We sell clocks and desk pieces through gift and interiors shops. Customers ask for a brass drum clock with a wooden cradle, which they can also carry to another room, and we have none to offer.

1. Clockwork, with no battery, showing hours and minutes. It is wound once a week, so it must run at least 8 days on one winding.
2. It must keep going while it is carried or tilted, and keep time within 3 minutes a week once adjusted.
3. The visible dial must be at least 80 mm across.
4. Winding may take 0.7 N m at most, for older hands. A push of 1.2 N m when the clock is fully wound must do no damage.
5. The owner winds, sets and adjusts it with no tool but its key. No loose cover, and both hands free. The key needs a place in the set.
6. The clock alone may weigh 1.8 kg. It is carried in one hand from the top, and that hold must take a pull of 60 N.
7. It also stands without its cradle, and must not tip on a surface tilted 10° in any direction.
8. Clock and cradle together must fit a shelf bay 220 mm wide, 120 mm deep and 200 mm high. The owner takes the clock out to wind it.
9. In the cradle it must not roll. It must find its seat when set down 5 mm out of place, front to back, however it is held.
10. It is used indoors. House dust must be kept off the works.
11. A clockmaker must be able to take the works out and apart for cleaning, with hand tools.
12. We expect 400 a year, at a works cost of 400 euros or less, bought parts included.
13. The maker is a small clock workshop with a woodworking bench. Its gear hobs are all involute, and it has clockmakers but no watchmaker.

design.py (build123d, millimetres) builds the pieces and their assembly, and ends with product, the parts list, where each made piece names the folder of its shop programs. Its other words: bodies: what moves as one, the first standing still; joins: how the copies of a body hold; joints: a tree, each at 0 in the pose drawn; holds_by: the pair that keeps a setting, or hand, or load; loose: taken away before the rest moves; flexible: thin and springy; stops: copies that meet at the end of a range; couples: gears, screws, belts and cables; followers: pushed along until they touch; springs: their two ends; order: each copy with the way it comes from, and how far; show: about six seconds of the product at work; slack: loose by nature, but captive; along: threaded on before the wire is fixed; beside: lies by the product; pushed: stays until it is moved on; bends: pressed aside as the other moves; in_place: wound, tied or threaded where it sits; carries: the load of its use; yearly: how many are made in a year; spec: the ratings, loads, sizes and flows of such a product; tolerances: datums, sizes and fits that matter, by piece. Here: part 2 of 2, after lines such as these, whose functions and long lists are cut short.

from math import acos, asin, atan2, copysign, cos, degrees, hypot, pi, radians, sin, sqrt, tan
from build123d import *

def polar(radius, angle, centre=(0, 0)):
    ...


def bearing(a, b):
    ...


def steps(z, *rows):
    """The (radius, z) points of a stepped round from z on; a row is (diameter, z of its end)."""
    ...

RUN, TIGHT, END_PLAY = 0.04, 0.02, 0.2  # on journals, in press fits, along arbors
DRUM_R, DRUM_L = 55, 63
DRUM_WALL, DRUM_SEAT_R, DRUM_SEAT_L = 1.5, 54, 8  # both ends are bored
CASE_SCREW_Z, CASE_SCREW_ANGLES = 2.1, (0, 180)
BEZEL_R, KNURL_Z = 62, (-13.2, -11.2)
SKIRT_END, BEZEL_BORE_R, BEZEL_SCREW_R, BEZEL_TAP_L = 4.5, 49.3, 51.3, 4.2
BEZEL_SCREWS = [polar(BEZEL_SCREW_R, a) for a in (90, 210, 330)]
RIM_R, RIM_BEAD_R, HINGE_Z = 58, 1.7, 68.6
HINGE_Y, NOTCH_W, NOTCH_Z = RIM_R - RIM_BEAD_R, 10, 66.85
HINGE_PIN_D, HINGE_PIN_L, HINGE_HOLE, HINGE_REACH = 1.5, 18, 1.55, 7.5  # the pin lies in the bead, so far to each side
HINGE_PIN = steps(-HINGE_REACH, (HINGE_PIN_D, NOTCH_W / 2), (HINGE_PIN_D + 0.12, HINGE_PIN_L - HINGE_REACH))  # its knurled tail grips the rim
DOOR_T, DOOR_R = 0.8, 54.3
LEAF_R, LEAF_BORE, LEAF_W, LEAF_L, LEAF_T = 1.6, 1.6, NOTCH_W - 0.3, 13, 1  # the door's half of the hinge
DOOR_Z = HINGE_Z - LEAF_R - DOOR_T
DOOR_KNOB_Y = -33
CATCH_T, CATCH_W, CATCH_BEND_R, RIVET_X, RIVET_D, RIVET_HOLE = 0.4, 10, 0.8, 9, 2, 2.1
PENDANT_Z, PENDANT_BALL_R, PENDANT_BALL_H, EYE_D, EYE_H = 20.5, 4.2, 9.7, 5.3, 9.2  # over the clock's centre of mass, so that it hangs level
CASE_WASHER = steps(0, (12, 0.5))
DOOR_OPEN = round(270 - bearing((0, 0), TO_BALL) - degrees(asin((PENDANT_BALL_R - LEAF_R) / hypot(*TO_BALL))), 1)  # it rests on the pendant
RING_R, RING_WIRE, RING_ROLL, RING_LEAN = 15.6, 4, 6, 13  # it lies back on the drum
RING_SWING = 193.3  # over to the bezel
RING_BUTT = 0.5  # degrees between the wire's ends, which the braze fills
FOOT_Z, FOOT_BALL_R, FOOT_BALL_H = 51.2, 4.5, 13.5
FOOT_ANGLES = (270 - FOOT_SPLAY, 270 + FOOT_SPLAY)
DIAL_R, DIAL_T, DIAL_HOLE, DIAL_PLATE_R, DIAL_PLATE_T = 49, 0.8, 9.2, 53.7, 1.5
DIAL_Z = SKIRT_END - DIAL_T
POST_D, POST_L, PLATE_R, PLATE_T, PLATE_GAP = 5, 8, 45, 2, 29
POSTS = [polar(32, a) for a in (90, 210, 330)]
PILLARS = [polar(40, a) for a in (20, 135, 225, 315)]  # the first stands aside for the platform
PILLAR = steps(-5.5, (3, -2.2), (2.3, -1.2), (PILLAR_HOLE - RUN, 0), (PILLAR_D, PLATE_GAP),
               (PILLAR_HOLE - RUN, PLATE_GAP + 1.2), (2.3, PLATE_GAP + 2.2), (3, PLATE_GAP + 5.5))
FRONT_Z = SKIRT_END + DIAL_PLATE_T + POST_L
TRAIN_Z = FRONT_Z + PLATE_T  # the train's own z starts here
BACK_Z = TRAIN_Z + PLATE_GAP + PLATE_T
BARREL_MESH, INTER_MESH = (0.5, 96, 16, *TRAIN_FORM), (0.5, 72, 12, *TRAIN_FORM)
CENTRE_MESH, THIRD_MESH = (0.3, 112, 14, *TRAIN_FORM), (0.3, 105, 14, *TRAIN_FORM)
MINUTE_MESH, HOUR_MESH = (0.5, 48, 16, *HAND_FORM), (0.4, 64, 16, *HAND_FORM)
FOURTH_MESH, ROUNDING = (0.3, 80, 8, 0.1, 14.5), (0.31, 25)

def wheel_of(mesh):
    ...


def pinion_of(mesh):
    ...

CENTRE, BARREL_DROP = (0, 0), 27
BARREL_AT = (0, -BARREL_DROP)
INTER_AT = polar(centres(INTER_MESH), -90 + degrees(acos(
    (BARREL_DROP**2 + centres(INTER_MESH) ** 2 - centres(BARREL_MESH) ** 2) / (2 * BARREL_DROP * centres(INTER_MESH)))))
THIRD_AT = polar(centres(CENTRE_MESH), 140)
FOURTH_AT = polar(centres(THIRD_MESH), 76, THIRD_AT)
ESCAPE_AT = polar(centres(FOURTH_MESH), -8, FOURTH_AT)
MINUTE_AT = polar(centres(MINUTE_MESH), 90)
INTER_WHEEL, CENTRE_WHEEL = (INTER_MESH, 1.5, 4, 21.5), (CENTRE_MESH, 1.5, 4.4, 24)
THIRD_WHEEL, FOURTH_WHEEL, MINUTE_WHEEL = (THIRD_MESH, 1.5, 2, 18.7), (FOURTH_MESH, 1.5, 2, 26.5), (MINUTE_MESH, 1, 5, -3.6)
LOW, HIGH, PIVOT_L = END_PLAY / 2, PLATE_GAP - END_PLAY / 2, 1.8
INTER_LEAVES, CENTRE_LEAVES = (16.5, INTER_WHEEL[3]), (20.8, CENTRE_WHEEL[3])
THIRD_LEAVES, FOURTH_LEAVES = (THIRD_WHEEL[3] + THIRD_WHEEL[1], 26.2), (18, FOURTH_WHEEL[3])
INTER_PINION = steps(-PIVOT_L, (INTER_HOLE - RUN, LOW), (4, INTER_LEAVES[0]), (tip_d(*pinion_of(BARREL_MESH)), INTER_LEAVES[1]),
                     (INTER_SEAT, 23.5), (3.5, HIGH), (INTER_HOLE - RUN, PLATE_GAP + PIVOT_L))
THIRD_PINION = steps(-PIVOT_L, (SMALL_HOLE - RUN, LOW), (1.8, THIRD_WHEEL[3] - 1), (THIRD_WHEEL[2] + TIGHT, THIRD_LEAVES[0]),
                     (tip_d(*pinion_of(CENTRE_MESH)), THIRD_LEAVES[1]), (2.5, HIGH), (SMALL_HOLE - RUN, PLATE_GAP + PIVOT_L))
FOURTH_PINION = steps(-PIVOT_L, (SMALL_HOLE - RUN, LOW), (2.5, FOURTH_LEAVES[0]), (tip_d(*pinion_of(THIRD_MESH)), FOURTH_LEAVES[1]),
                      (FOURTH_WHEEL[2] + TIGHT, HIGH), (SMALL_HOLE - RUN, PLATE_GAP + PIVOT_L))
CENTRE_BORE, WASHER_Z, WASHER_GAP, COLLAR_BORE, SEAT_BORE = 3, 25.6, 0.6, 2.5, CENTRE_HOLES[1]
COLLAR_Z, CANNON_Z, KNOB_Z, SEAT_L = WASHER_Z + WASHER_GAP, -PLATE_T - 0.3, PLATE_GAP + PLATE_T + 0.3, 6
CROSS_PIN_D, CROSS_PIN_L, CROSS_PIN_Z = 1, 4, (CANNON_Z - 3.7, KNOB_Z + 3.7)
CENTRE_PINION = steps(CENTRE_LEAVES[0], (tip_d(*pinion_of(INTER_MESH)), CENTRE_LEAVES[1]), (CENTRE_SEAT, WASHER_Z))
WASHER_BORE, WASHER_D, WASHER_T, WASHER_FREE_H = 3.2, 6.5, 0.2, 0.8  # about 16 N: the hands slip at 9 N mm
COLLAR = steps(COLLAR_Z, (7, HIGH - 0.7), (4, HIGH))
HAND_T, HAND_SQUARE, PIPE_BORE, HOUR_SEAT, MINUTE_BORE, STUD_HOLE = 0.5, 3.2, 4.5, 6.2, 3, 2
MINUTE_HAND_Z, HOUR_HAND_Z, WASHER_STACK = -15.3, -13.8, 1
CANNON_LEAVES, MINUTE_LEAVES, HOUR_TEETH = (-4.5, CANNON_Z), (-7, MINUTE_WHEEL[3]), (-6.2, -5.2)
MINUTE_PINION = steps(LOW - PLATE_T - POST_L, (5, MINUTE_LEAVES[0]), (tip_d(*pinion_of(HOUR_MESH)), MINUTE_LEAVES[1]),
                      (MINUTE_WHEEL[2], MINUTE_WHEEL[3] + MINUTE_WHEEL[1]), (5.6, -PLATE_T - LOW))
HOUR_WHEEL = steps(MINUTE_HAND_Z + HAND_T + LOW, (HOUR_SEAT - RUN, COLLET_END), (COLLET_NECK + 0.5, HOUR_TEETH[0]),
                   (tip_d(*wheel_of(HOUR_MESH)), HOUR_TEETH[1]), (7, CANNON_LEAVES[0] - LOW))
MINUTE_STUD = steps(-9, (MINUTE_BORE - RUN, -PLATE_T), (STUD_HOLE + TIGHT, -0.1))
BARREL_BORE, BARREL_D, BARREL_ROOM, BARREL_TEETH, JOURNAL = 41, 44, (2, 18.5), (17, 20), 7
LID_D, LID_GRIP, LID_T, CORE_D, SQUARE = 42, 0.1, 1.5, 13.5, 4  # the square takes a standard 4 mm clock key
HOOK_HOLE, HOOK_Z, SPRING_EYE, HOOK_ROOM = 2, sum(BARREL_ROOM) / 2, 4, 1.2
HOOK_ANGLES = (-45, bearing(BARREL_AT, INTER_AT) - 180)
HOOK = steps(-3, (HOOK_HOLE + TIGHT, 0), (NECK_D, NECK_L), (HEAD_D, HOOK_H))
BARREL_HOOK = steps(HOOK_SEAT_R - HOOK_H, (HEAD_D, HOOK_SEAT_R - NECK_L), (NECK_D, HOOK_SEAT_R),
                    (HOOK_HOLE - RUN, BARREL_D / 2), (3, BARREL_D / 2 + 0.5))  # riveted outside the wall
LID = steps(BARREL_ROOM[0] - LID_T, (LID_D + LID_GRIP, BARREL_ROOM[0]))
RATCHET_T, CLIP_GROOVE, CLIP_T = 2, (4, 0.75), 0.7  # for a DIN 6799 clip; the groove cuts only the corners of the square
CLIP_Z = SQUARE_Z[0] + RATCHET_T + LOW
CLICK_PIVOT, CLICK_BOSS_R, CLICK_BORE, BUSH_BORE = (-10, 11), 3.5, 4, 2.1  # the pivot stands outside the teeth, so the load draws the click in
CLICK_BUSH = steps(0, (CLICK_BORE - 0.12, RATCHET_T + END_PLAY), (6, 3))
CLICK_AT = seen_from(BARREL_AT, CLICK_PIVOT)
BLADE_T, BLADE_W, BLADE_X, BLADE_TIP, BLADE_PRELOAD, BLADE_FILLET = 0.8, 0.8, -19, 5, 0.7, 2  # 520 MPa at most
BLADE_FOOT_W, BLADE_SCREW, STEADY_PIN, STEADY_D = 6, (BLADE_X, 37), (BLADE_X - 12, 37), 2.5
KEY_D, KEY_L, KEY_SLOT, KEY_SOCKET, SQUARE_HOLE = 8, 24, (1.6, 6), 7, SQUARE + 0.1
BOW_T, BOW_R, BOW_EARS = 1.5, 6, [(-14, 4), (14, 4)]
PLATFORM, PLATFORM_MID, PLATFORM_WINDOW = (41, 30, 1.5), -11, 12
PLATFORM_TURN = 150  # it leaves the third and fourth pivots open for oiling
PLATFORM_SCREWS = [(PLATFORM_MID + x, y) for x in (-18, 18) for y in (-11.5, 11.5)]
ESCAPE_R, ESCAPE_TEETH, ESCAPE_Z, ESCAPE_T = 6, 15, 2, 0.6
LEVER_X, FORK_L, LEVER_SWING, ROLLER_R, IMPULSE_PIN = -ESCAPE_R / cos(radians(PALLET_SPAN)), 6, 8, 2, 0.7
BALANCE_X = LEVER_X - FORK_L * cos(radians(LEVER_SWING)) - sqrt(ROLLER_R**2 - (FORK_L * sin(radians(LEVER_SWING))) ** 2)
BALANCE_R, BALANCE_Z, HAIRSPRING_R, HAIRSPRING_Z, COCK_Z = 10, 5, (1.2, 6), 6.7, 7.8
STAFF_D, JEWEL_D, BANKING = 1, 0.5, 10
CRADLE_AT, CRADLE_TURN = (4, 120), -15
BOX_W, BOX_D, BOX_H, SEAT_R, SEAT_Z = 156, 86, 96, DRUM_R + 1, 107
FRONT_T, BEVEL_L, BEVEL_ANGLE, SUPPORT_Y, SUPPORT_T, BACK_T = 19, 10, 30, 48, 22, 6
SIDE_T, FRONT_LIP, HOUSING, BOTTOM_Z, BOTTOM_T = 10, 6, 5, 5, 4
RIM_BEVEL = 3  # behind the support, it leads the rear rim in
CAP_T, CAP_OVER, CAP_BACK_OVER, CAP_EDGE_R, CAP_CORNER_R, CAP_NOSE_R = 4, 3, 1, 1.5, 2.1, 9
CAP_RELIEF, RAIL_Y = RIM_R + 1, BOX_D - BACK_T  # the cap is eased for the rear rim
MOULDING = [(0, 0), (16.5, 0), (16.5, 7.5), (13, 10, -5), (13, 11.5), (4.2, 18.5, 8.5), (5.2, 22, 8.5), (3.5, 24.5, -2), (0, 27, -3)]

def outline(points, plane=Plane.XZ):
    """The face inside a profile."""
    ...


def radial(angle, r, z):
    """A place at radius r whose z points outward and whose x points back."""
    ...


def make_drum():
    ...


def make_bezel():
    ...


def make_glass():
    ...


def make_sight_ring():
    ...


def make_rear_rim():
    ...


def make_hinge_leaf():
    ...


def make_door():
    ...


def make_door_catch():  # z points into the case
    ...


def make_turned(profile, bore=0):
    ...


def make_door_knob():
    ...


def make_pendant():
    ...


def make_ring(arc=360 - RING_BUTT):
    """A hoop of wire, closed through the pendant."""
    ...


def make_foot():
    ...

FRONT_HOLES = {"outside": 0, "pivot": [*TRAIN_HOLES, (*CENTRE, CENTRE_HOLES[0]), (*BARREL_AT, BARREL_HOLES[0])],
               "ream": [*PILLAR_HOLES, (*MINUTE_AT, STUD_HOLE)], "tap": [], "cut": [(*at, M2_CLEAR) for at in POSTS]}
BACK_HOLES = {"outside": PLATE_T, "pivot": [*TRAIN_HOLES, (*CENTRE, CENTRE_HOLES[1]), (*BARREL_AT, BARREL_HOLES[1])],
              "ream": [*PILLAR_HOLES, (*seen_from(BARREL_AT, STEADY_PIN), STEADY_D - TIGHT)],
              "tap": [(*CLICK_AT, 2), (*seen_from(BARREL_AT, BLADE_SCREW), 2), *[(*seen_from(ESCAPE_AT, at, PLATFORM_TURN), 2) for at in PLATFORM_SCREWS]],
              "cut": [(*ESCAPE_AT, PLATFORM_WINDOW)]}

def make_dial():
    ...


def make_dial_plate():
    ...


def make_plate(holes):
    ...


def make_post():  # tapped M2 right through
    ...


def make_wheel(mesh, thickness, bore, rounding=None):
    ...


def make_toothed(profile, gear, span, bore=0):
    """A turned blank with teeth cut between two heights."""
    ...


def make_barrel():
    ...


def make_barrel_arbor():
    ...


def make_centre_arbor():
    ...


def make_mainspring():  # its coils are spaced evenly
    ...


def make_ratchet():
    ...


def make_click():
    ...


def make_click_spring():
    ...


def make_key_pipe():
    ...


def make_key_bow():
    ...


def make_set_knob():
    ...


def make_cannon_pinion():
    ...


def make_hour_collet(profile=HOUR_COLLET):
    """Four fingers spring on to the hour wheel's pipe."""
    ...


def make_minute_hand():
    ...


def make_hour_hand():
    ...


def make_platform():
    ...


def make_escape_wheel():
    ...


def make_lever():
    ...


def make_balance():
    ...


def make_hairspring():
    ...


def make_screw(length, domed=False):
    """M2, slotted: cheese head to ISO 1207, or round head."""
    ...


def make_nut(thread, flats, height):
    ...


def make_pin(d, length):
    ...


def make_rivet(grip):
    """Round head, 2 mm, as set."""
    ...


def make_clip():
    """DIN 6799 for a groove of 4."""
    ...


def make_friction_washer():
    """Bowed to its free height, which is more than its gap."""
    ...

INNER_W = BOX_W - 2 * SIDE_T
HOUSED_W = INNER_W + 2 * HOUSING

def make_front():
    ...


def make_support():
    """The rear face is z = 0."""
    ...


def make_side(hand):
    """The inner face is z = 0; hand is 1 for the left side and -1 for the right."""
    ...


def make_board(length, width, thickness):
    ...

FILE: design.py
def cap_face():
    """An arm of the cap, drawn on past its joint with the rail."""
    out, ease = BOX_W / 2 + CAP_OVER, SUPPORT_Y + SUPPORT_T - RIM_BEVEL
    with BuildSketch() as face:
        Polygon((SEAT_R, -CAP_OVER), (out, -CAP_OVER), (out, BOX_D), (CAP_RELIEF, BOX_D), (CAP_RELIEF, ease + 2), (SEAT_R, ease - 2), align=None)
        fillet([v for v in face.vertices() if v.Y > 0 or v.X > CAP_RELIEF], CAP_CORNER_R)
        fillet([v for v in face.vertices() if v.Y < 0 and v.X < CAP_RELIEF], CAP_NOSE_R)
    return face.sketch


def rail_face():
    """The cap's rail, drawn on past its joint with the arms."""
    with BuildSketch() as face:
        with Locations((0, RAIL_Y)):
            RectangleRounded(BOX_W + 2 * CAP_OVER, 2 * (BACK_T + CAP_BACK_OVER), CAP_CORNER_R)
    return face.sketch

CAP_JOINT = Plane((0, RAIL_Y, 0), z_dir=(0, 1, 0))  # the cap is three strips, each along the grain


def make_cap_strip(face, keep):
    with BuildPart() as strip:
        extrude(face, CAP_T)
        fillet(strip.edges().filter_by(Plane.XY), CAP_EDGE_R)
        split(bisect_by=CAP_JOINT, keep=keep)
    return strip.part


def make_moulding(length, mitres):
    """Its back is y = 0 and runs along x; mitres: which ends, -1 and 1, are cut at 45 degrees."""
    reach = max(point[0] for point in MOULDING)
    with BuildPart() as moulding:
        extrude(outline(MOULDING, Plane.YZ), length / 2 + reach, both=True)
        for end in (-1, 1):
            split(bisect_by=Plane((end * length / 2, 0, 0), z_dir=(-end, end in mitres, 0)))
    return moulding.part


# Places in the product

CASE = Location(Plane((0, 0, BEZEL_R), x_dir=(0, 1, 0), z_dir=(1, 0, 0)))
TRAIN = CASE * Pos(0, 0, TRAIN_Z)
BACK = CASE * Pos(0, 0, BACK_Z)
WINDER = BACK * Pos(BARREL_AT)
ESCAPEMENT = BACK * Pos(ESCAPE_AT) * Rot(0, 0, PLATFORM_TURN)
HINGE = CASE * Pos(0, HINGE_Y, HINGE_Z) * Rot(0, 90, 0)
ON_DOOR = CASE * Pos(0, DOOR_KNOB_Y, DOOR_Z)
EYE = CASE * radial(90, DRUM_R + EYE_H, PENDANT_Z)
RING = EYE * Rot(0, RING_LEAN, 0) * Rot(-RING_ROLL, 0, 0) * Pos(RING_R - 0.2, 0, 0) * Rot(0, 0, 90)
CRADLE = Pos(CRADLE_AT) * Rot(0, 0, CRADLE_TURN)
FLIP, UPRIGHT = Rot(0, 180, 0), Rot(90, 0, 0)
KEY_ROLL = degrees(asin((KEY_D - BOW_T) / 2 / (BOW_EARS[1][0] + BOW_R)))  # it lies on its pipe and one ear
KEY = CRADLE * Pos(0, FRONT_T + 0.5, BOTTOM_Z + BOTTOM_T + KEY_D / 2) * Rot(-90, 0, KEY_ROLL)
CASE_WASHER_R = sqrt((DRUM_R - DRUM_WALL) ** 2 - CASE_WASHER[0][0] ** 2)
STUD_ANGLES = [(90, PENDANT_Z), *[(a, FOOT_Z) for a in FOOT_ANGLES]]
HOUR_ANGLE, MINUTE_ANGLE = 30, 90


def driver(at, toward, z=0):
    """The place of a gear with a tooth toward its mate."""
    return TRAIN * Pos(*at, z) * Rot(0, 0, bearing(at, toward))


def mate(at, toward, count, z=0):
    """The place of a gear with a gap toward its mate."""
    return driver(at, toward, z) * Rot(0, 0, 180 / count)


if __name__ == "__main__":
    screw3, screw4, screw5, screw6 = map(make_screw, (3, 4, 5, 6))
    case_screw, washer = make_screw(5, domed=True), make_turned(steps(0, (6, WASHER_STACK / 2)), 2.7)
    nut3, nut6, washer6, foot = make_nut(3, 5.5, 2.4), make_nut(6, 10, 5.2), make_turned(CASE_WASHER, 6.4), make_foot()
    post, pillar, cross_pin = make_post(), make_turned(PILLAR), make_pin(CROSS_PIN_D, CROSS_PIN_L)
    cap = make_cap_strip(cap_face(), Keep.BOTTOM)
    assembly = Compound(children=[
        CASE * make_drum(),  # Drum-1
        CASE * make_bezel(),  # Bezel-1
        CASE * make_glass(),  # Glass-1
        CASE * Pos(0, 0, DIAL_Z) * FLIP * make_sight_ring(),  # Sight ring-1
        *[CASE * radial(a, DRUM_R, CASE_SCREW_Z) * Rot(0, 0, 15) * case_screw for a in CASE_SCREW_ANGLES],  # Case screw
        CASE * make_rear_rim(),  # Rear rim-1

        HINGE * make_turned(HINGE_PIN),  # Hinge pin-1
        HINGE * Pos(0, 0, -LEAF_W / 2) * Rot(0, 0, -90) * make_hinge_leaf(),  # Hinge leaf-1
        CASE * Pos(0, 0, DOOR_Z) * make_door(),  # Door-1
        ON_DOOR * Pos(0, 0, DOOR_T) * make_door_knob(),  # Door knob-1
        ON_DOOR * FLIP * Rot(0, 0, -90) * make_door_catch(),  # Door catch-1
        ON_DOOR * Pos(0, -RIVET_X, DOOR_T) * make_rivet(DOOR_T + CATCH_T),  # Catch rivet-1
        ON_DOOR * FLIP * Pos(0, 0, CATCH_T) * nut3,  # Door nut-1
        CASE * radial(90, DRUM_R, PENDANT_Z) * make_pendant(),  # Pendant-1
        RING * make_ring(),  # Ring-1

        RING * Rot(0, 0, -RING_BUTT) * make_ring(RING_BUTT),  # Ring braze-1
        *[CASE * radial(a, DRUM_R, FOOT_Z) * foot for a in FOOT_ANGLES],  # Foot
        *[CASE * radial(a, CASE_WASHER_R, z) * FLIP * washer6 for a, z in STUD_ANGLES],  # Case washer
        *[CASE * radial(a, CASE_WASHER_R - CASE_WASHER[1][1], z) * FLIP * nut6 for a, z in STUD_ANGLES],  # Case nut
        CASE * Pos(0, 0, SKIRT_END) * FLIP * make_dial(),  # Dial-1
        CASE * Pos(0, 0, SKIRT_END) * make_dial_plate(),  # Dial plate-1
        *[CASE * Pos(*at, DIAL_Z) * FLIP * screw6 for at in POSTS],  # Dial screw
        *[CASE * Pos(*at, SKIRT_END + DIAL_PLATE_T) * screw5 for at in BEZEL_SCREWS],  # Bezel screw
        *[CASE * Pos(*at, FRONT_Z - POST_L) * post for at in POSTS],  # Post
        *[TRAIN * Pos(at) * screw5 for at in POSTS],  # Post screw
        CASE * Pos(0, 0, FRONT_Z) * make_plate(FRONT_HOLES),  # Front plate-1
        TRAIN * Pos(0, 0, PLATE_GAP) * make_plate(BACK_HOLES),  # Back plate-1
        *[TRAIN * Pos(at) * pillar for at in PILLARS],  # Pillar
        *[CASE * Pos(*at, FRONT_Z) * FLIP * nut3 for at in PILLARS],  # Front nut
        *[BACK * Pos(at) * nut3 for at in PILLARS],  # Back nut
        driver(BARREL_AT, INTER_AT) * make_barrel(),  # Barrel-1
        TRAIN * Pos(BARREL_AT) * make_turned(LID, JOURNAL),  # Barrel lid-1
        TRAIN * Pos(BARREL_AT) * make_barrel_arbor(),  # Barrel arbor-1
        TRAIN * Pos(BARREL_AT) * radial(HOOK_ANGLES[0], CORE_D / 2, HOOK_Z) * make_turned(HOOK),  # Spring hook-1
        TRAIN * Pos(BARREL_AT) * radial(HOOK_ANGLES[1], 0, HOOK_Z) * make_turned(BARREL_HOOK),  # Barrel hook-1
        TRAIN * Pos(*BARREL_AT, HOOK_Z) * make_mainspring(),  # Mainspring-1
        WINDER * Pos(0, 0, LOW) * make_ratchet(),  # Ratchet-1
        TRAIN * Pos(*BARREL_AT, CLIP_Z) * make_clip(),  # Ratchet clip-1
        WINDER * Pos(0, 0, LOW) * make_click(),  # Click-1
        BACK * Pos(CLICK_AT) * make_turned(CLICK_BUSH, BUSH_BORE),  # Click bush-1
        BACK * Pos(*CLICK_AT, CLICK_BUSH[-1][1]) * screw5,  # Click screw-1
        WINDER * make_click_spring(),  # Click spring-1
        WINDER * Pos(*BLADE_SCREW, BLADE_T) * screw3,  # Spring screw-1
        WINDER * Pos(*STEADY_PIN, -PLATE_T) * make_pin(STEADY_D, 4),  # Steady pin-1
        KEY * make_key_pipe(),  # Key pipe-1
        KEY * Pos(0, BOW_T / 2, KEY_L - KEY_SLOT[1]) * UPRIGHT * make_key_bow(),  # Key bow-1
        mate(INTER_AT, BARREL_AT, BARREL_MESH[2]) * make_toothed(INTER_PINION, pinion_of(BARREL_MESH), INTER_LEAVES),  # Intermediate pinion-1
        driver(INTER_AT, CENTRE, INTER_WHEEL[3]) * make_wheel(*INTER_WHEEL[:3]),  # Intermediate wheel-1
        mate(CENTRE, INTER_AT, INTER_MESH[2]) * make_toothed(CENTRE_PINION, pinion_of(INTER_MESH), CENTRE_LEAVES, CENTRE_BORE),  # Centre pinion-1
        driver(CENTRE, THIRD_AT, CENTRE_WHEEL[3]) * make_wheel(*CENTRE_WHEEL[:3]),  # Centre wheel-1
        mate(THIRD_AT, CENTRE, CENTRE_MESH[2]) * make_toothed(THIRD_PINION, pinion_of(CENTRE_MESH), THIRD_LEAVES),  # Third pinion-1
        driver(THIRD_AT, FOURTH_AT, THIRD_WHEEL[3]) * make_wheel(*THIRD_WHEEL[:3]),  # Third wheel-1
        mate(FOURTH_AT, THIRD_AT, THIRD_MESH[2]) * make_toothed(FOURTH_PINION, pinion_of(THIRD_MESH), FOURTH_LEAVES),  # Fourth pinion-1
        driver(FOURTH_AT, ESCAPE_AT, FOURTH_WHEEL[3]) * make_wheel(*FOURTH_WHEEL[:3], ROUNDING),  # Fourth wheel-1
        TRAIN * make_centre_arbor(),  # Centre arbor-1
        *[TRAIN * radial(0, -CROSS_PIN_L / 2, z) * cross_pin for z in CROSS_PIN_Z],  # Cross pin
        TRAIN * Pos(0, 0, COLLAR_Z - WASHER_FREE_H) * make_friction_washer(),  # Friction washer-1
        TRAIN * make_turned(COLLAR, COLLAR_BORE),  # Collar-1
        TRAIN * make_set_knob(),  # Set knob-1
        driver(CENTRE, MINUTE_AT) * make_cannon_pinion(),  # Cannon pinion-1
        mate(MINUTE_AT, CENTRE, MINUTE_MESH[1], MINUTE_WHEEL[3]) * make_wheel(*MINUTE_WHEEL[:3]),  # Minute wheel-1
        driver(MINUTE_AT, CENTRE) * make_toothed(MINUTE_PINION, pinion_of(HOUR_MESH), MINUTE_LEAVES, MINUTE_BORE),  # Minute pinion-1
        TRAIN * Pos(MINUTE_AT) * make_turned(MINUTE_STUD),  # Minute stud-1
        mate(CENTRE, MINUTE_AT, HOUR_MESH[1]) * make_toothed(HOUR_WHEEL, wheel_of(HOUR_MESH), HOUR_TEETH, PIPE_BORE),  # Hour wheel-1
        TRAIN * make_hour_collet(),  # Hour collet-1
        TRAIN * Pos(0, 0, HOUR_HAND_Z) * Rot(0, 0, HOUR_ANGLE) * make_hour_hand(),  # Hour hand-1
        TRAIN * Pos(0, 0, MINUTE_HAND_Z) * Rot(0, 0, MINUTE_ANGLE) * make_minute_hand(),  # Minute hand-1
        TRAIN * Pos(0, 0, MINUTE_HAND_Z) * FLIP * washer,  # Hand washer-1
        TRAIN * Pos(0, 0, MINUTE_HAND_Z - WASHER_STACK / 2) * FLIP * washer,  # Lock washer-1
        TRAIN * Pos(0, 0, MINUTE_HAND_Z - WASHER_STACK) * FLIP * make_nut(2.5, 5, 2),  # Hand nut-1
        ESCAPEMENT * make_platform(),  # Platform-1
        ESCAPEMENT * make_escape_wheel(),  # Escape wheel-1
        ESCAPEMENT * make_lever(),  # Lever-1
        ESCAPEMENT * Pos(BALANCE_X, 0) * make_balance(),  # Balance-1
        ESCAPEMENT * Pos(BALANCE_X, 0, HAIRSPRING_Z) * make_hairspring(),  # Hairspring-1
        *[ESCAPEMENT * Pos(*at, PLATFORM[2]) * screw4 for at in PLATFORM_SCREWS],  # Platform screw
        CRADLE * UPRIGHT * make_front(),  # Cradle front-1
        CRADLE * Pos(0, SUPPORT_Y + SUPPORT_T) * Rot(0, 0, 180) * UPRIGHT * make_support(),  # Cradle support-1
        CRADLE * Pos(0, BOX_D) * UPRIGHT * make_board(HOUSED_W, BOX_H, BACK_T),  # Cradle back-1
        CRADLE * Pos(0, FRONT_T, BOTTOM_Z) * make_board(HOUSED_W, BOX_D - FRONT_T - BACK_T, BOTTOM_T),  # Cradle bottom-1
        CRADLE * Pos(-INNER_W / 2, FRONT_LIP) * Rot(0, 0, 90) * UPRIGHT * make_side(1),  # Left side-1
        CRADLE * Pos(INNER_W / 2, FRONT_LIP) * Rot(0, 0, -90) * UPRIGHT * make_side(-1),  # Right side-1
        *[CRADLE * Pos(0, 0, BOX_H) * place * cap for place in (Pos(0, 0, CAP_T) * FLIP, Pos())],  # Cradle cap
        CRADLE * Pos(0, 0, BOX_H) * make_cap_strip(rail_face(), Keep.TOP),  # Cap rail-1
        CRADLE * Rot(0, 0, 180) * make_moulding(BOX_W, (-1, 1)),  # Front moulding-1
        CRADLE * Pos(-BOX_W / 2, BOX_D / 2) * Rot(0, 0, 90) * make_moulding(BOX_D, (-1,)),  # Left moulding-1
        CRADLE * Pos(BOX_W / 2, BOX_D / 2) * Rot(0, 0, -90) * make_moulding(BOX_D, (1,)),  # Right moulding-1
    ])

BRASS, SHEET, STEEL = "brass C360", "brass C260", "tool steel O1"
OAK_STAIN, PLATFORM_UNIT = "#3a2420 varnish", "platform lever escapement 30 x 41, 18000 beats an hour, cycloidal pinion of 8, module 0.3"


def made(names, material, finish, **more):
    return {name: {"folder": name.lower().replace(" ", "_"), "material": material, "finish": finish, **more} for name in names.split(", ")}


def slotted(head, length):
    return {"bought": f"slotted {head} screw M2x{length}", "material": "steel", "finish": "blackened steel", "grams": 0.2,
            "threads": [{"male": True, "d": 2, "pitch": 0.4, "from": [0, 0, 0], "to": [0, 0, -length]}]}


def copies(names):
    return [name if name[-1].isdigit() else name + "-1" for name in names.split(", ")]


def joined(how, *pairs):
    return [[*copies(pair), how] for pair in pairs]


def way(place, *direction):
    return (place * Pos(direction)).position - place.position


def put(names, direction=None, travel=15):
    step = {"put": [names] if names[0] == "@" else copies(names)}
    return step | {"from": direction, "travel": travel} if direction else step


def each(name, count):
    return ", ".join(f"{name}-{k + 1}" for k in range(count))


def group(name, *order):
    return {"group": name, "steps": list(order)}


def arbor(name, at, on="case", **more):
    return {"name": name, "type": "hinge", "on": on, "moves": name, "at": (CASE * Pos(*at, BACK_Z)).position, "axis": REAR, **more}


def geared(follows, drive, ratio, between):
    return {"follows": follows, "drive": drive, "ratio": ratio, "between": copies(between)}


def outward(angle):
    return way(CASE, *polar(1, angle), 0)


REAR, FRONT, UP = [1, 0, 0], [-1, 0, 0], [0, 0, 1]
LEVER_AT, BALANCE_AT = (polar(x, PLATFORM_TURN, ESCAPE_AT) for x in (LEVER_X, BALANCE_X))
CRADLE_PIECES = "Cradle front, Cradle support, Cradle back, Left side, Right side, Cradle cap, Cap rail, Front moulding, Left moulding, Right moulding"

product = {
    "name": "Brass drum clock with oak cradle",
    "yearly": 400,
    "pieces": {
        **made("Drum, Ring, Dial plate, Front plate, Back plate, Key bow", SHEET, "brass"),
        **made("Intermediate wheel, Centre wheel, Third wheel, Fourth wheel, Minute wheel", SHEET, "brass"),
        **made("Bezel, Rear rim, Door knob, Pendant, Foot, Post, Pillar, Barrel, Barrel lid", BRASS, "brass"),
        **made("Key pipe, Collar, Set knob, Cannon pinion, Hour wheel", BRASS, "brass"),
        **made("Minute pinion", SHEET, "brass", set=True),
        **made("Hour collet", SHEET, "brass", set=True, flexible=True),
        **made("Dial, Sight ring", SHEET, "silver"),
        **made("Door, Hinge leaf", "nickel silver", "dark grey steel"),
        **made("Door catch", "phosphor bronze", "bronze", flexible=True),
        **made("Click spring", "spring steel", "blackened steel", flexible=True),
        **made("Intermediate pinion, Centre pinion, Third pinion, Fourth pinion, Centre arbor, Ratchet, Click", STEEL, "steel"),
        **made("Barrel arbor", "alloy steel 42CrMo4", "steel"),
        **made("Spring hook, Click bush, Minute stud", "free-cutting steel 11SMnPb30", "steel"),
        **made("Barrel hook", "cold-heading steel C10C", "steel", set=True),
        **made("Hour hand, Minute hand", "spring steel", "blackened steel"),
        **made(CRADLE_PIECES, "oak", OAK_STAIN),
        **made("Cradle bottom", "plywood", OAK_STAIN),

        "Glass": {"bought": "toughened bevelled clock glass 116 x 5", "material": "glass", "finish": "clear", "grams": 128},
        "Ring braze": {"bought": "silver brazing preform ISO 17672 Ag 155, 4 x 0.15", "material": "silver", "finish": "brass", "grams": 0.016},
        "Mainspring": {"bought": "hole-end mainspring 16 x 0.34 x 1500", "material": "spring steel", "finish": "blackened steel", "grams": 64, "flexible": True},
        **{name: {"bought": PLATFORM_UNIT, "material": material, "finish": finish, "grams": grams} for name, material, finish, grams in (
            ("Platform", "brass", "nickel", 19), ("Escape wheel", "steel", "steel", 0.5), ("Lever", "steel", "steel", 0.1),
            ("Balance", "brass", "brass", 1), ("Hairspring", "spring steel", "blackened steel", 0.04))},
        "Case screw": slotted("round-head", 5),
        "Dial screw": slotted("ISO 1207", 6),
        **dict.fromkeys(("Bezel screw", "Post screw", "Click screw"), slotted("ISO 1207", 5)),
        "Platform screw": slotted("ISO 1207", 4),
        "Spring screw": slotted("ISO 1207", 3),
        **dict.fromkeys(("Front nut", "Back nut", "Door nut"), {"bought": "ISO4032 M3"}),
        "Case nut": {"bought": "ISO4032 M6"},
        "Case washer": {"bought": "DIN137 M6"},
        "Hand washer": {"bought": "ISO7089 M2.5"},
        "Lock washer": {"bought": "DIN137 M2.5"},
        "Hand nut": {"bought": "ISO4032 M2.5"},
        "Hinge pin": {"bought": f"knurled hinge pin {HINGE_PIN_D} x {HINGE_PIN_L}", "material": "stainless steel 304", "finish": "steel", "grams": 0.25},
        "Cross pin": {"bought": f"spring pin ISO 8752 {CROSS_PIN_D} x {CROSS_PIN_L}", "material": "spring steel", "finish": "steel", "grams": 0.02},
        "Steady pin": {"bought": f"ISO2338 {STEADY_D}x4"},
        "Catch rivet": {"bought": f"RIVET {RIVET_D}x{DOOR_T + CATCH_T:g}"},

        "Ratchet clip": {"bought": f"DIN6799 {CLIP_GROOVE[0]}"},
        "Friction washer": {"bought": "curved spring washer 3.2 x 6.5 x 0.2", "material": "spring steel", "finish": "blackened steel", "grams": 0.04, "flexible": True},
    },
    "bodies": {
        "case": [],
        "ring": copies("Ring, Ring braze"),
        "door": copies("Door, Hinge leaf, Door knob, Door catch, Catch rivet, Door nut"),
        "winding": copies("Barrel arbor, Spring hook-1, Ratchet, Ratchet clip"),
        "key": copies("Key pipe, Key bow"),
        "click": copies("Click"),
        "barrel": copies("Barrel, Barrel lid, Barrel hook, Mainspring"),
        "intermediate": copies("Intermediate pinion, Intermediate wheel"),
        "centre": copies("Centre pinion, Centre wheel"),
        "third": copies("Third pinion, Third wheel"),
        "fourth": copies("Fourth pinion, Fourth wheel"),
        "escape": copies("Escape wheel"),
        "lever": copies("Lever"),
        "balance": copies("Balance"),
        "minute hand": copies("Centre arbor, Friction washer, Collar, Set knob, Cannon pinion, Cross pin-1, Cross pin-2, Minute hand, Hand washer, Lock washer, Hand nut"),
        "minute wheel": copies("Minute wheel, Minute pinion"),
        "hour hand": copies("Hour wheel, Hour collet, Hour hand"),
    },
    "joins": [
        *joined("solder", "Rear rim, Drum", "Hinge leaf, Door", "Key bow, Key pipe"),  # soft solder
        *joined("solder", "Ring braze, Ring"),  # silver braze, by torch, before the pendant goes on the drum
        *joined("press", "Barrel lid, Barrel", "Spring hook-1, Barrel arbor", "Collar, Centre arbor", "Minute stud, Front plate",
                "Cross pin-1, Cannon pinion", "Cross pin-1, Centre arbor", "Cross pin-2, Set knob", "Cross pin-2, Centre arbor",
                "Hinge pin, Rear rim", "Steady pin, Back plate",
                *[f"{name} wheel, {name} pinion" for name in ("Intermediate", "Centre", "Third", "Fourth")]),
        *joined("clamp", "Hour collet, Hour wheel"),  # a friction grip, on which the hand can be turned to the hour
        *joined("stake", "Minute pinion, Minute wheel", "Hour collet, Hour hand", "Barrel hook, Barrel"),
        *joined("glue", "Glass, Bezel", *[f"Cradle {board}, {side} side" for board in ("front", "support", "back", "bottom") for side in ("Left", "Right")],
                "Cradle cap-1, Left side", "Cradle cap-2, Right side", "Cap rail, Cradle back",
                "Front moulding, Cradle front", "Left moulding, Left side", "Right moulding, Right side"),
    ],
    # The two turned shanks are drive fits, H7/s6 in their reamed holes
    "tolerances": {name: {"features": [{"at": [(hole + TIGHT) / 2, 0, -1], "size": "h6", "ra": 0.8}]}
                   for name, hole in (("Spring hook", HOOK_HOLE), ("Minute stud", STUD_HOLE))},
    "joints": [
        {"name": "ring", "type": "hinge", "on": "case", "moves": "ring", "at": EYE.position, "axis": [0, -1, 0], "range": [0, RING_SWING],
         "slack": True},  # it also rolls and slides round in its eye
        {"name": "door", "type": "hinge", "on": "case", "moves": "door", "at": HINGE.position, "axis": [0, -1, 0], "range": [0, DOOR_OPEN],
         "holds_by": copies("Door catch, Rear rim")},
        arbor("winding", BARREL_AT, holds_by=copies("Click, Ratchet")),  # one way only, and 9.5 turns until the spring is tight
        {"name": "key", "type": "slide", "on": "case", "moves": "key", "at": KEY.position, "axis": UP, "range": [0, BOX_H], "loose": True},
        arbor("click", CLICK_AT, range=[-12, 0]),
        # The barrel runs on its arbor, the centre pinion on the centre arbor and the hour wheel on the cannon pinion
        arbor("barrel", BARREL_AT), arbor("intermediate", INTER_AT), arbor("centre", CENTRE), arbor("third", THIRD_AT), arbor("fourth", FOURTH_AT),
        arbor("escape", ESCAPE_AT), arbor("lever", LEVER_AT, range=[-BANKING, BANKING]), arbor("balance", BALANCE_AT, range=[-220, 220]),
        arbor("minute hand", CENTRE, on="centre", holds_by=copies("Friction washer, Centre pinion")),
        arbor("minute wheel", MINUTE_AT), arbor("hour hand", CENTRE),
    ],
    "stops": [{"joint": joint, "at": at, "between": copies(pair)} for joint, at, pair in (
        ("door", 0, "Door, Rear rim"), ("door", DOOR_OPEN, "Door, Pendant"), ("ring", 0, "Ring, Drum"), ("ring", RING_SWING, "Ring, Bezel"))],
    "couples": [
        geared("fourth", "escape", -FOURTH_MESH[2] / FOURTH_MESH[1], "Fourth wheel, Escape wheel"),
        geared("third", "fourth", -THIRD_MESH[2] / THIRD_MESH[1], "Third wheel, Fourth pinion"),
        geared("centre", "third", -CENTRE_MESH[2] / CENTRE_MESH[1], "Centre wheel, Third pinion"),
        geared("intermediate", "centre", -INTER_MESH[2] / INTER_MESH[1], "Intermediate wheel, Centre pinion"),
        geared("barrel", "intermediate", -BARREL_MESH[2] / BARREL_MESH[1], "Barrel, Intermediate pinion"),
        # The cannon pinion drives the minute wheel whether the knob or the train turns it
        geared("minute wheel", "minute hand", -MINUTE_MESH[2] / MINUTE_MESH[1], "Minute wheel, Cannon pinion"),
        geared("hour hand", "minute wheel", -HOUR_MESH[2] / HOUR_MESH[1], "Hour wheel, Minute pinion"),
    ],
    "followers": [
        {"joint": "click", "between": copies("Click, Ratchet"), "toward": 1},
        {"joint": "lever", "between": copies("Lever, Balance"), "pushed": True},
        {"joint": "escape", "between": copies("Escape wheel, Lever"), "toward": -1, "runs_on": 360 / ESCAPE_TEETH},
    ],
    "bends": [copies("Click spring, Click"), copies("Door catch, Rear rim")],
    "springs": [
        {"copy": "Mainspring-1", "from": ["winding", (TRAIN * Pos(*polar(CORE_D / 2, HOOK_ANGLES[0], BARREL_AT), HOOK_Z)).position],
         "to": ["barrel", (TRAIN * Pos(*polar(BARREL_BORE / 2, HOOK_ANGLES[1], BARREL_AT), HOOK_Z)).position]},
        {"copy": "Hairspring-1", "from": ["balance", (ESCAPEMENT * Pos(BALANCE_X + HAIRSPRING_R[0], 0, HAIRSPRING_Z)).position],
         "to": ["case", (ESCAPEMENT * Pos(BALANCE_X - HAIRSPRING_R[1], 0, HAIRSPRING_Z)).position]},
    ],
    "order": [
        group("housing", put("Drum"), put("Rear rim", REAR),
              group("hinged door", put("Door"), put("Hinge leaf", REAR), put("Door catch", FRONT), put("Catch rivet", REAR), put("Door knob", REAR), put("Door nut", FRONT)),
              put("@hinged door", REAR, 25), put("Hinge pin", outward(0), 20),
              group("hanger", put("Ring"), {**put("Pendant"), "along": "Ring-1"}, put("Ring braze", way(RING, 1, 0, 0), 5)), put("@hanger", UP),
              *[put(f"Foot-{k + 1}", outward(a)) for k, a in enumerate(FOOT_ANGLES)],
              *[put(f"Case {name}-{k + 1}", outward(a + 180)) for k, (a, _) in enumerate(STUD_ANGLES) for name in ("washer", "nut")]),
        group("movement", put("Front plate"), put("Minute stud", FRONT), put(each("Post", 3), FRONT), put(each("Post screw", 3), REAR),
              put(each("Pillar", 4), REAR), put(each("Front nut", 4), FRONT),
              group("going barrel", put("Barrel"), put("Barrel hook", outward(HOOK_ANGLES[1] + 180), 5),
                    group("hooked arbor", put("Barrel arbor"), put("Spring hook-1", outward(HOOK_ANGLES[0]))), put("@hooked arbor", FRONT, 45),
                    {**put("Mainspring"), "in_place": "wound"}, put("Barrel lid", FRONT)),
              *[group(name, put(f"{name} pinion"), put(f"{name} wheel", side, 30))
                for name, side in (("Intermediate", REAR), ("Centre", REAR), ("Third", FRONT), ("Fourth", REAR), ("Minute", REAR))],
              group("friction arbor", put("Centre arbor"), put("@Centre", REAR, 20), put("Friction washer", REAR), put("Collar", REAR)),
              *[put("@" + name, REAR, 45) for name in ("going barrel", "Intermediate", "Third", "friction arbor", "Fourth")],
              group("pinned plate", put("Back plate"), put("Steady pin", REAR)), put("@pinned plate", REAR), put(each("Back nut", 4), REAR),
              put("Cannon pinion", FRONT), put("Cross pin-1", outward(0)), put("Set knob", REAR), put("Cross pin-2", outward(0)),
              put("Ratchet", REAR), put("Ratchet clip", outward(180), 8), put("Click", REAR), put("Click bush", REAR), put("Click screw", REAR),
              put("Click spring", REAR), put("Spring screw", REAR),
              {**put("Platform, Escape wheel, Lever, Balance, Hairspring"), "path": [way(ESCAPEMENT, -0.7, 0, 0), [15, 0, 0]]}, put(each("Platform screw", 4), REAR),
              put("@Minute", FRONT), put("Hour wheel", FRONT),
              put("Dial plate", FRONT), put("Dial", FRONT), put(each("Dial screw", 3), FRONT),
              group("colleted hand", put("Hour collet"), put("Hour hand", FRONT)), put("@colleted hand", FRONT),
              put("Minute hand", FRONT), put("Hand washer", FRONT), put("Lock washer", FRONT), put("Hand nut", FRONT),
              put("Bezel", FRONT), put(each("Bezel screw", 3), REAR, 10), put("Sight ring", FRONT, 25), put("Glass", FRONT)),
        put("@housing"), put("@movement", FRONT, 80),
        *[put(f"Case screw-{k + 1}", outward(a)) for k, a in enumerate(CASE_SCREW_ANGLES)],
        group("cradle", put("Left side"), *[put(f"Cradle {board}", way(CRADLE, 1, 0, 0)) for board in ("bottom", "support", "back")],
              put("Right side", way(CRADLE, 1, 0, 0)), put("Cradle front", way(CRADLE, 0, -1, 0), 20),
              put("Cap rail", UP), put(each("Cradle cap", 2), UP), put("Front moulding", way(CRADLE, 0, -1, 0)),
              put("Left moulding", way(CRADLE, -1, 0, 0)), put("Right moulding", way(CRADLE, 1, 0, 0))),
        put("@cradle", UP, 130),
        group("winding key", put("Key pipe"), put("Key bow", way(KEY, 0, 0, 1))), put("@winding key", UP, BOX_H),
    ],
    "show": [
        {"move": {"door": DOOR_OPEN}, "seconds": 1},
        {"move": {"winding": 180}, "seconds": 1},
        {"move": {"minute hand": 720}, "seconds": 2, "steady": True},
        *[{"move": {"balance": swing}, "seconds": 0.2} for swing in (200, -200) * 4],
        {"move": {"door": 0, "balance": 0}, "seconds": 0.8},
        {"move": {"ring": 100}, "seconds": 0.5},
    ],
    "carries": [{"on": copies("Cradle front, Cradle support"), "newtons": 15}],  # the clock itself, when it lies in the cradle
    "spec": {"grams": 2100, "run_hours": 192,
             "loads": [{"on": "Ring-1", "newtons": 60, "way": UP}, {"joint": "winding", "newton_metres": 0.55}]},
    "beside": copies(CRADLE_PIECES + ", Cradle cap-2, Cradle bottom"),  # the cradle stands on its own plinth, and the clock lifts in and out
}
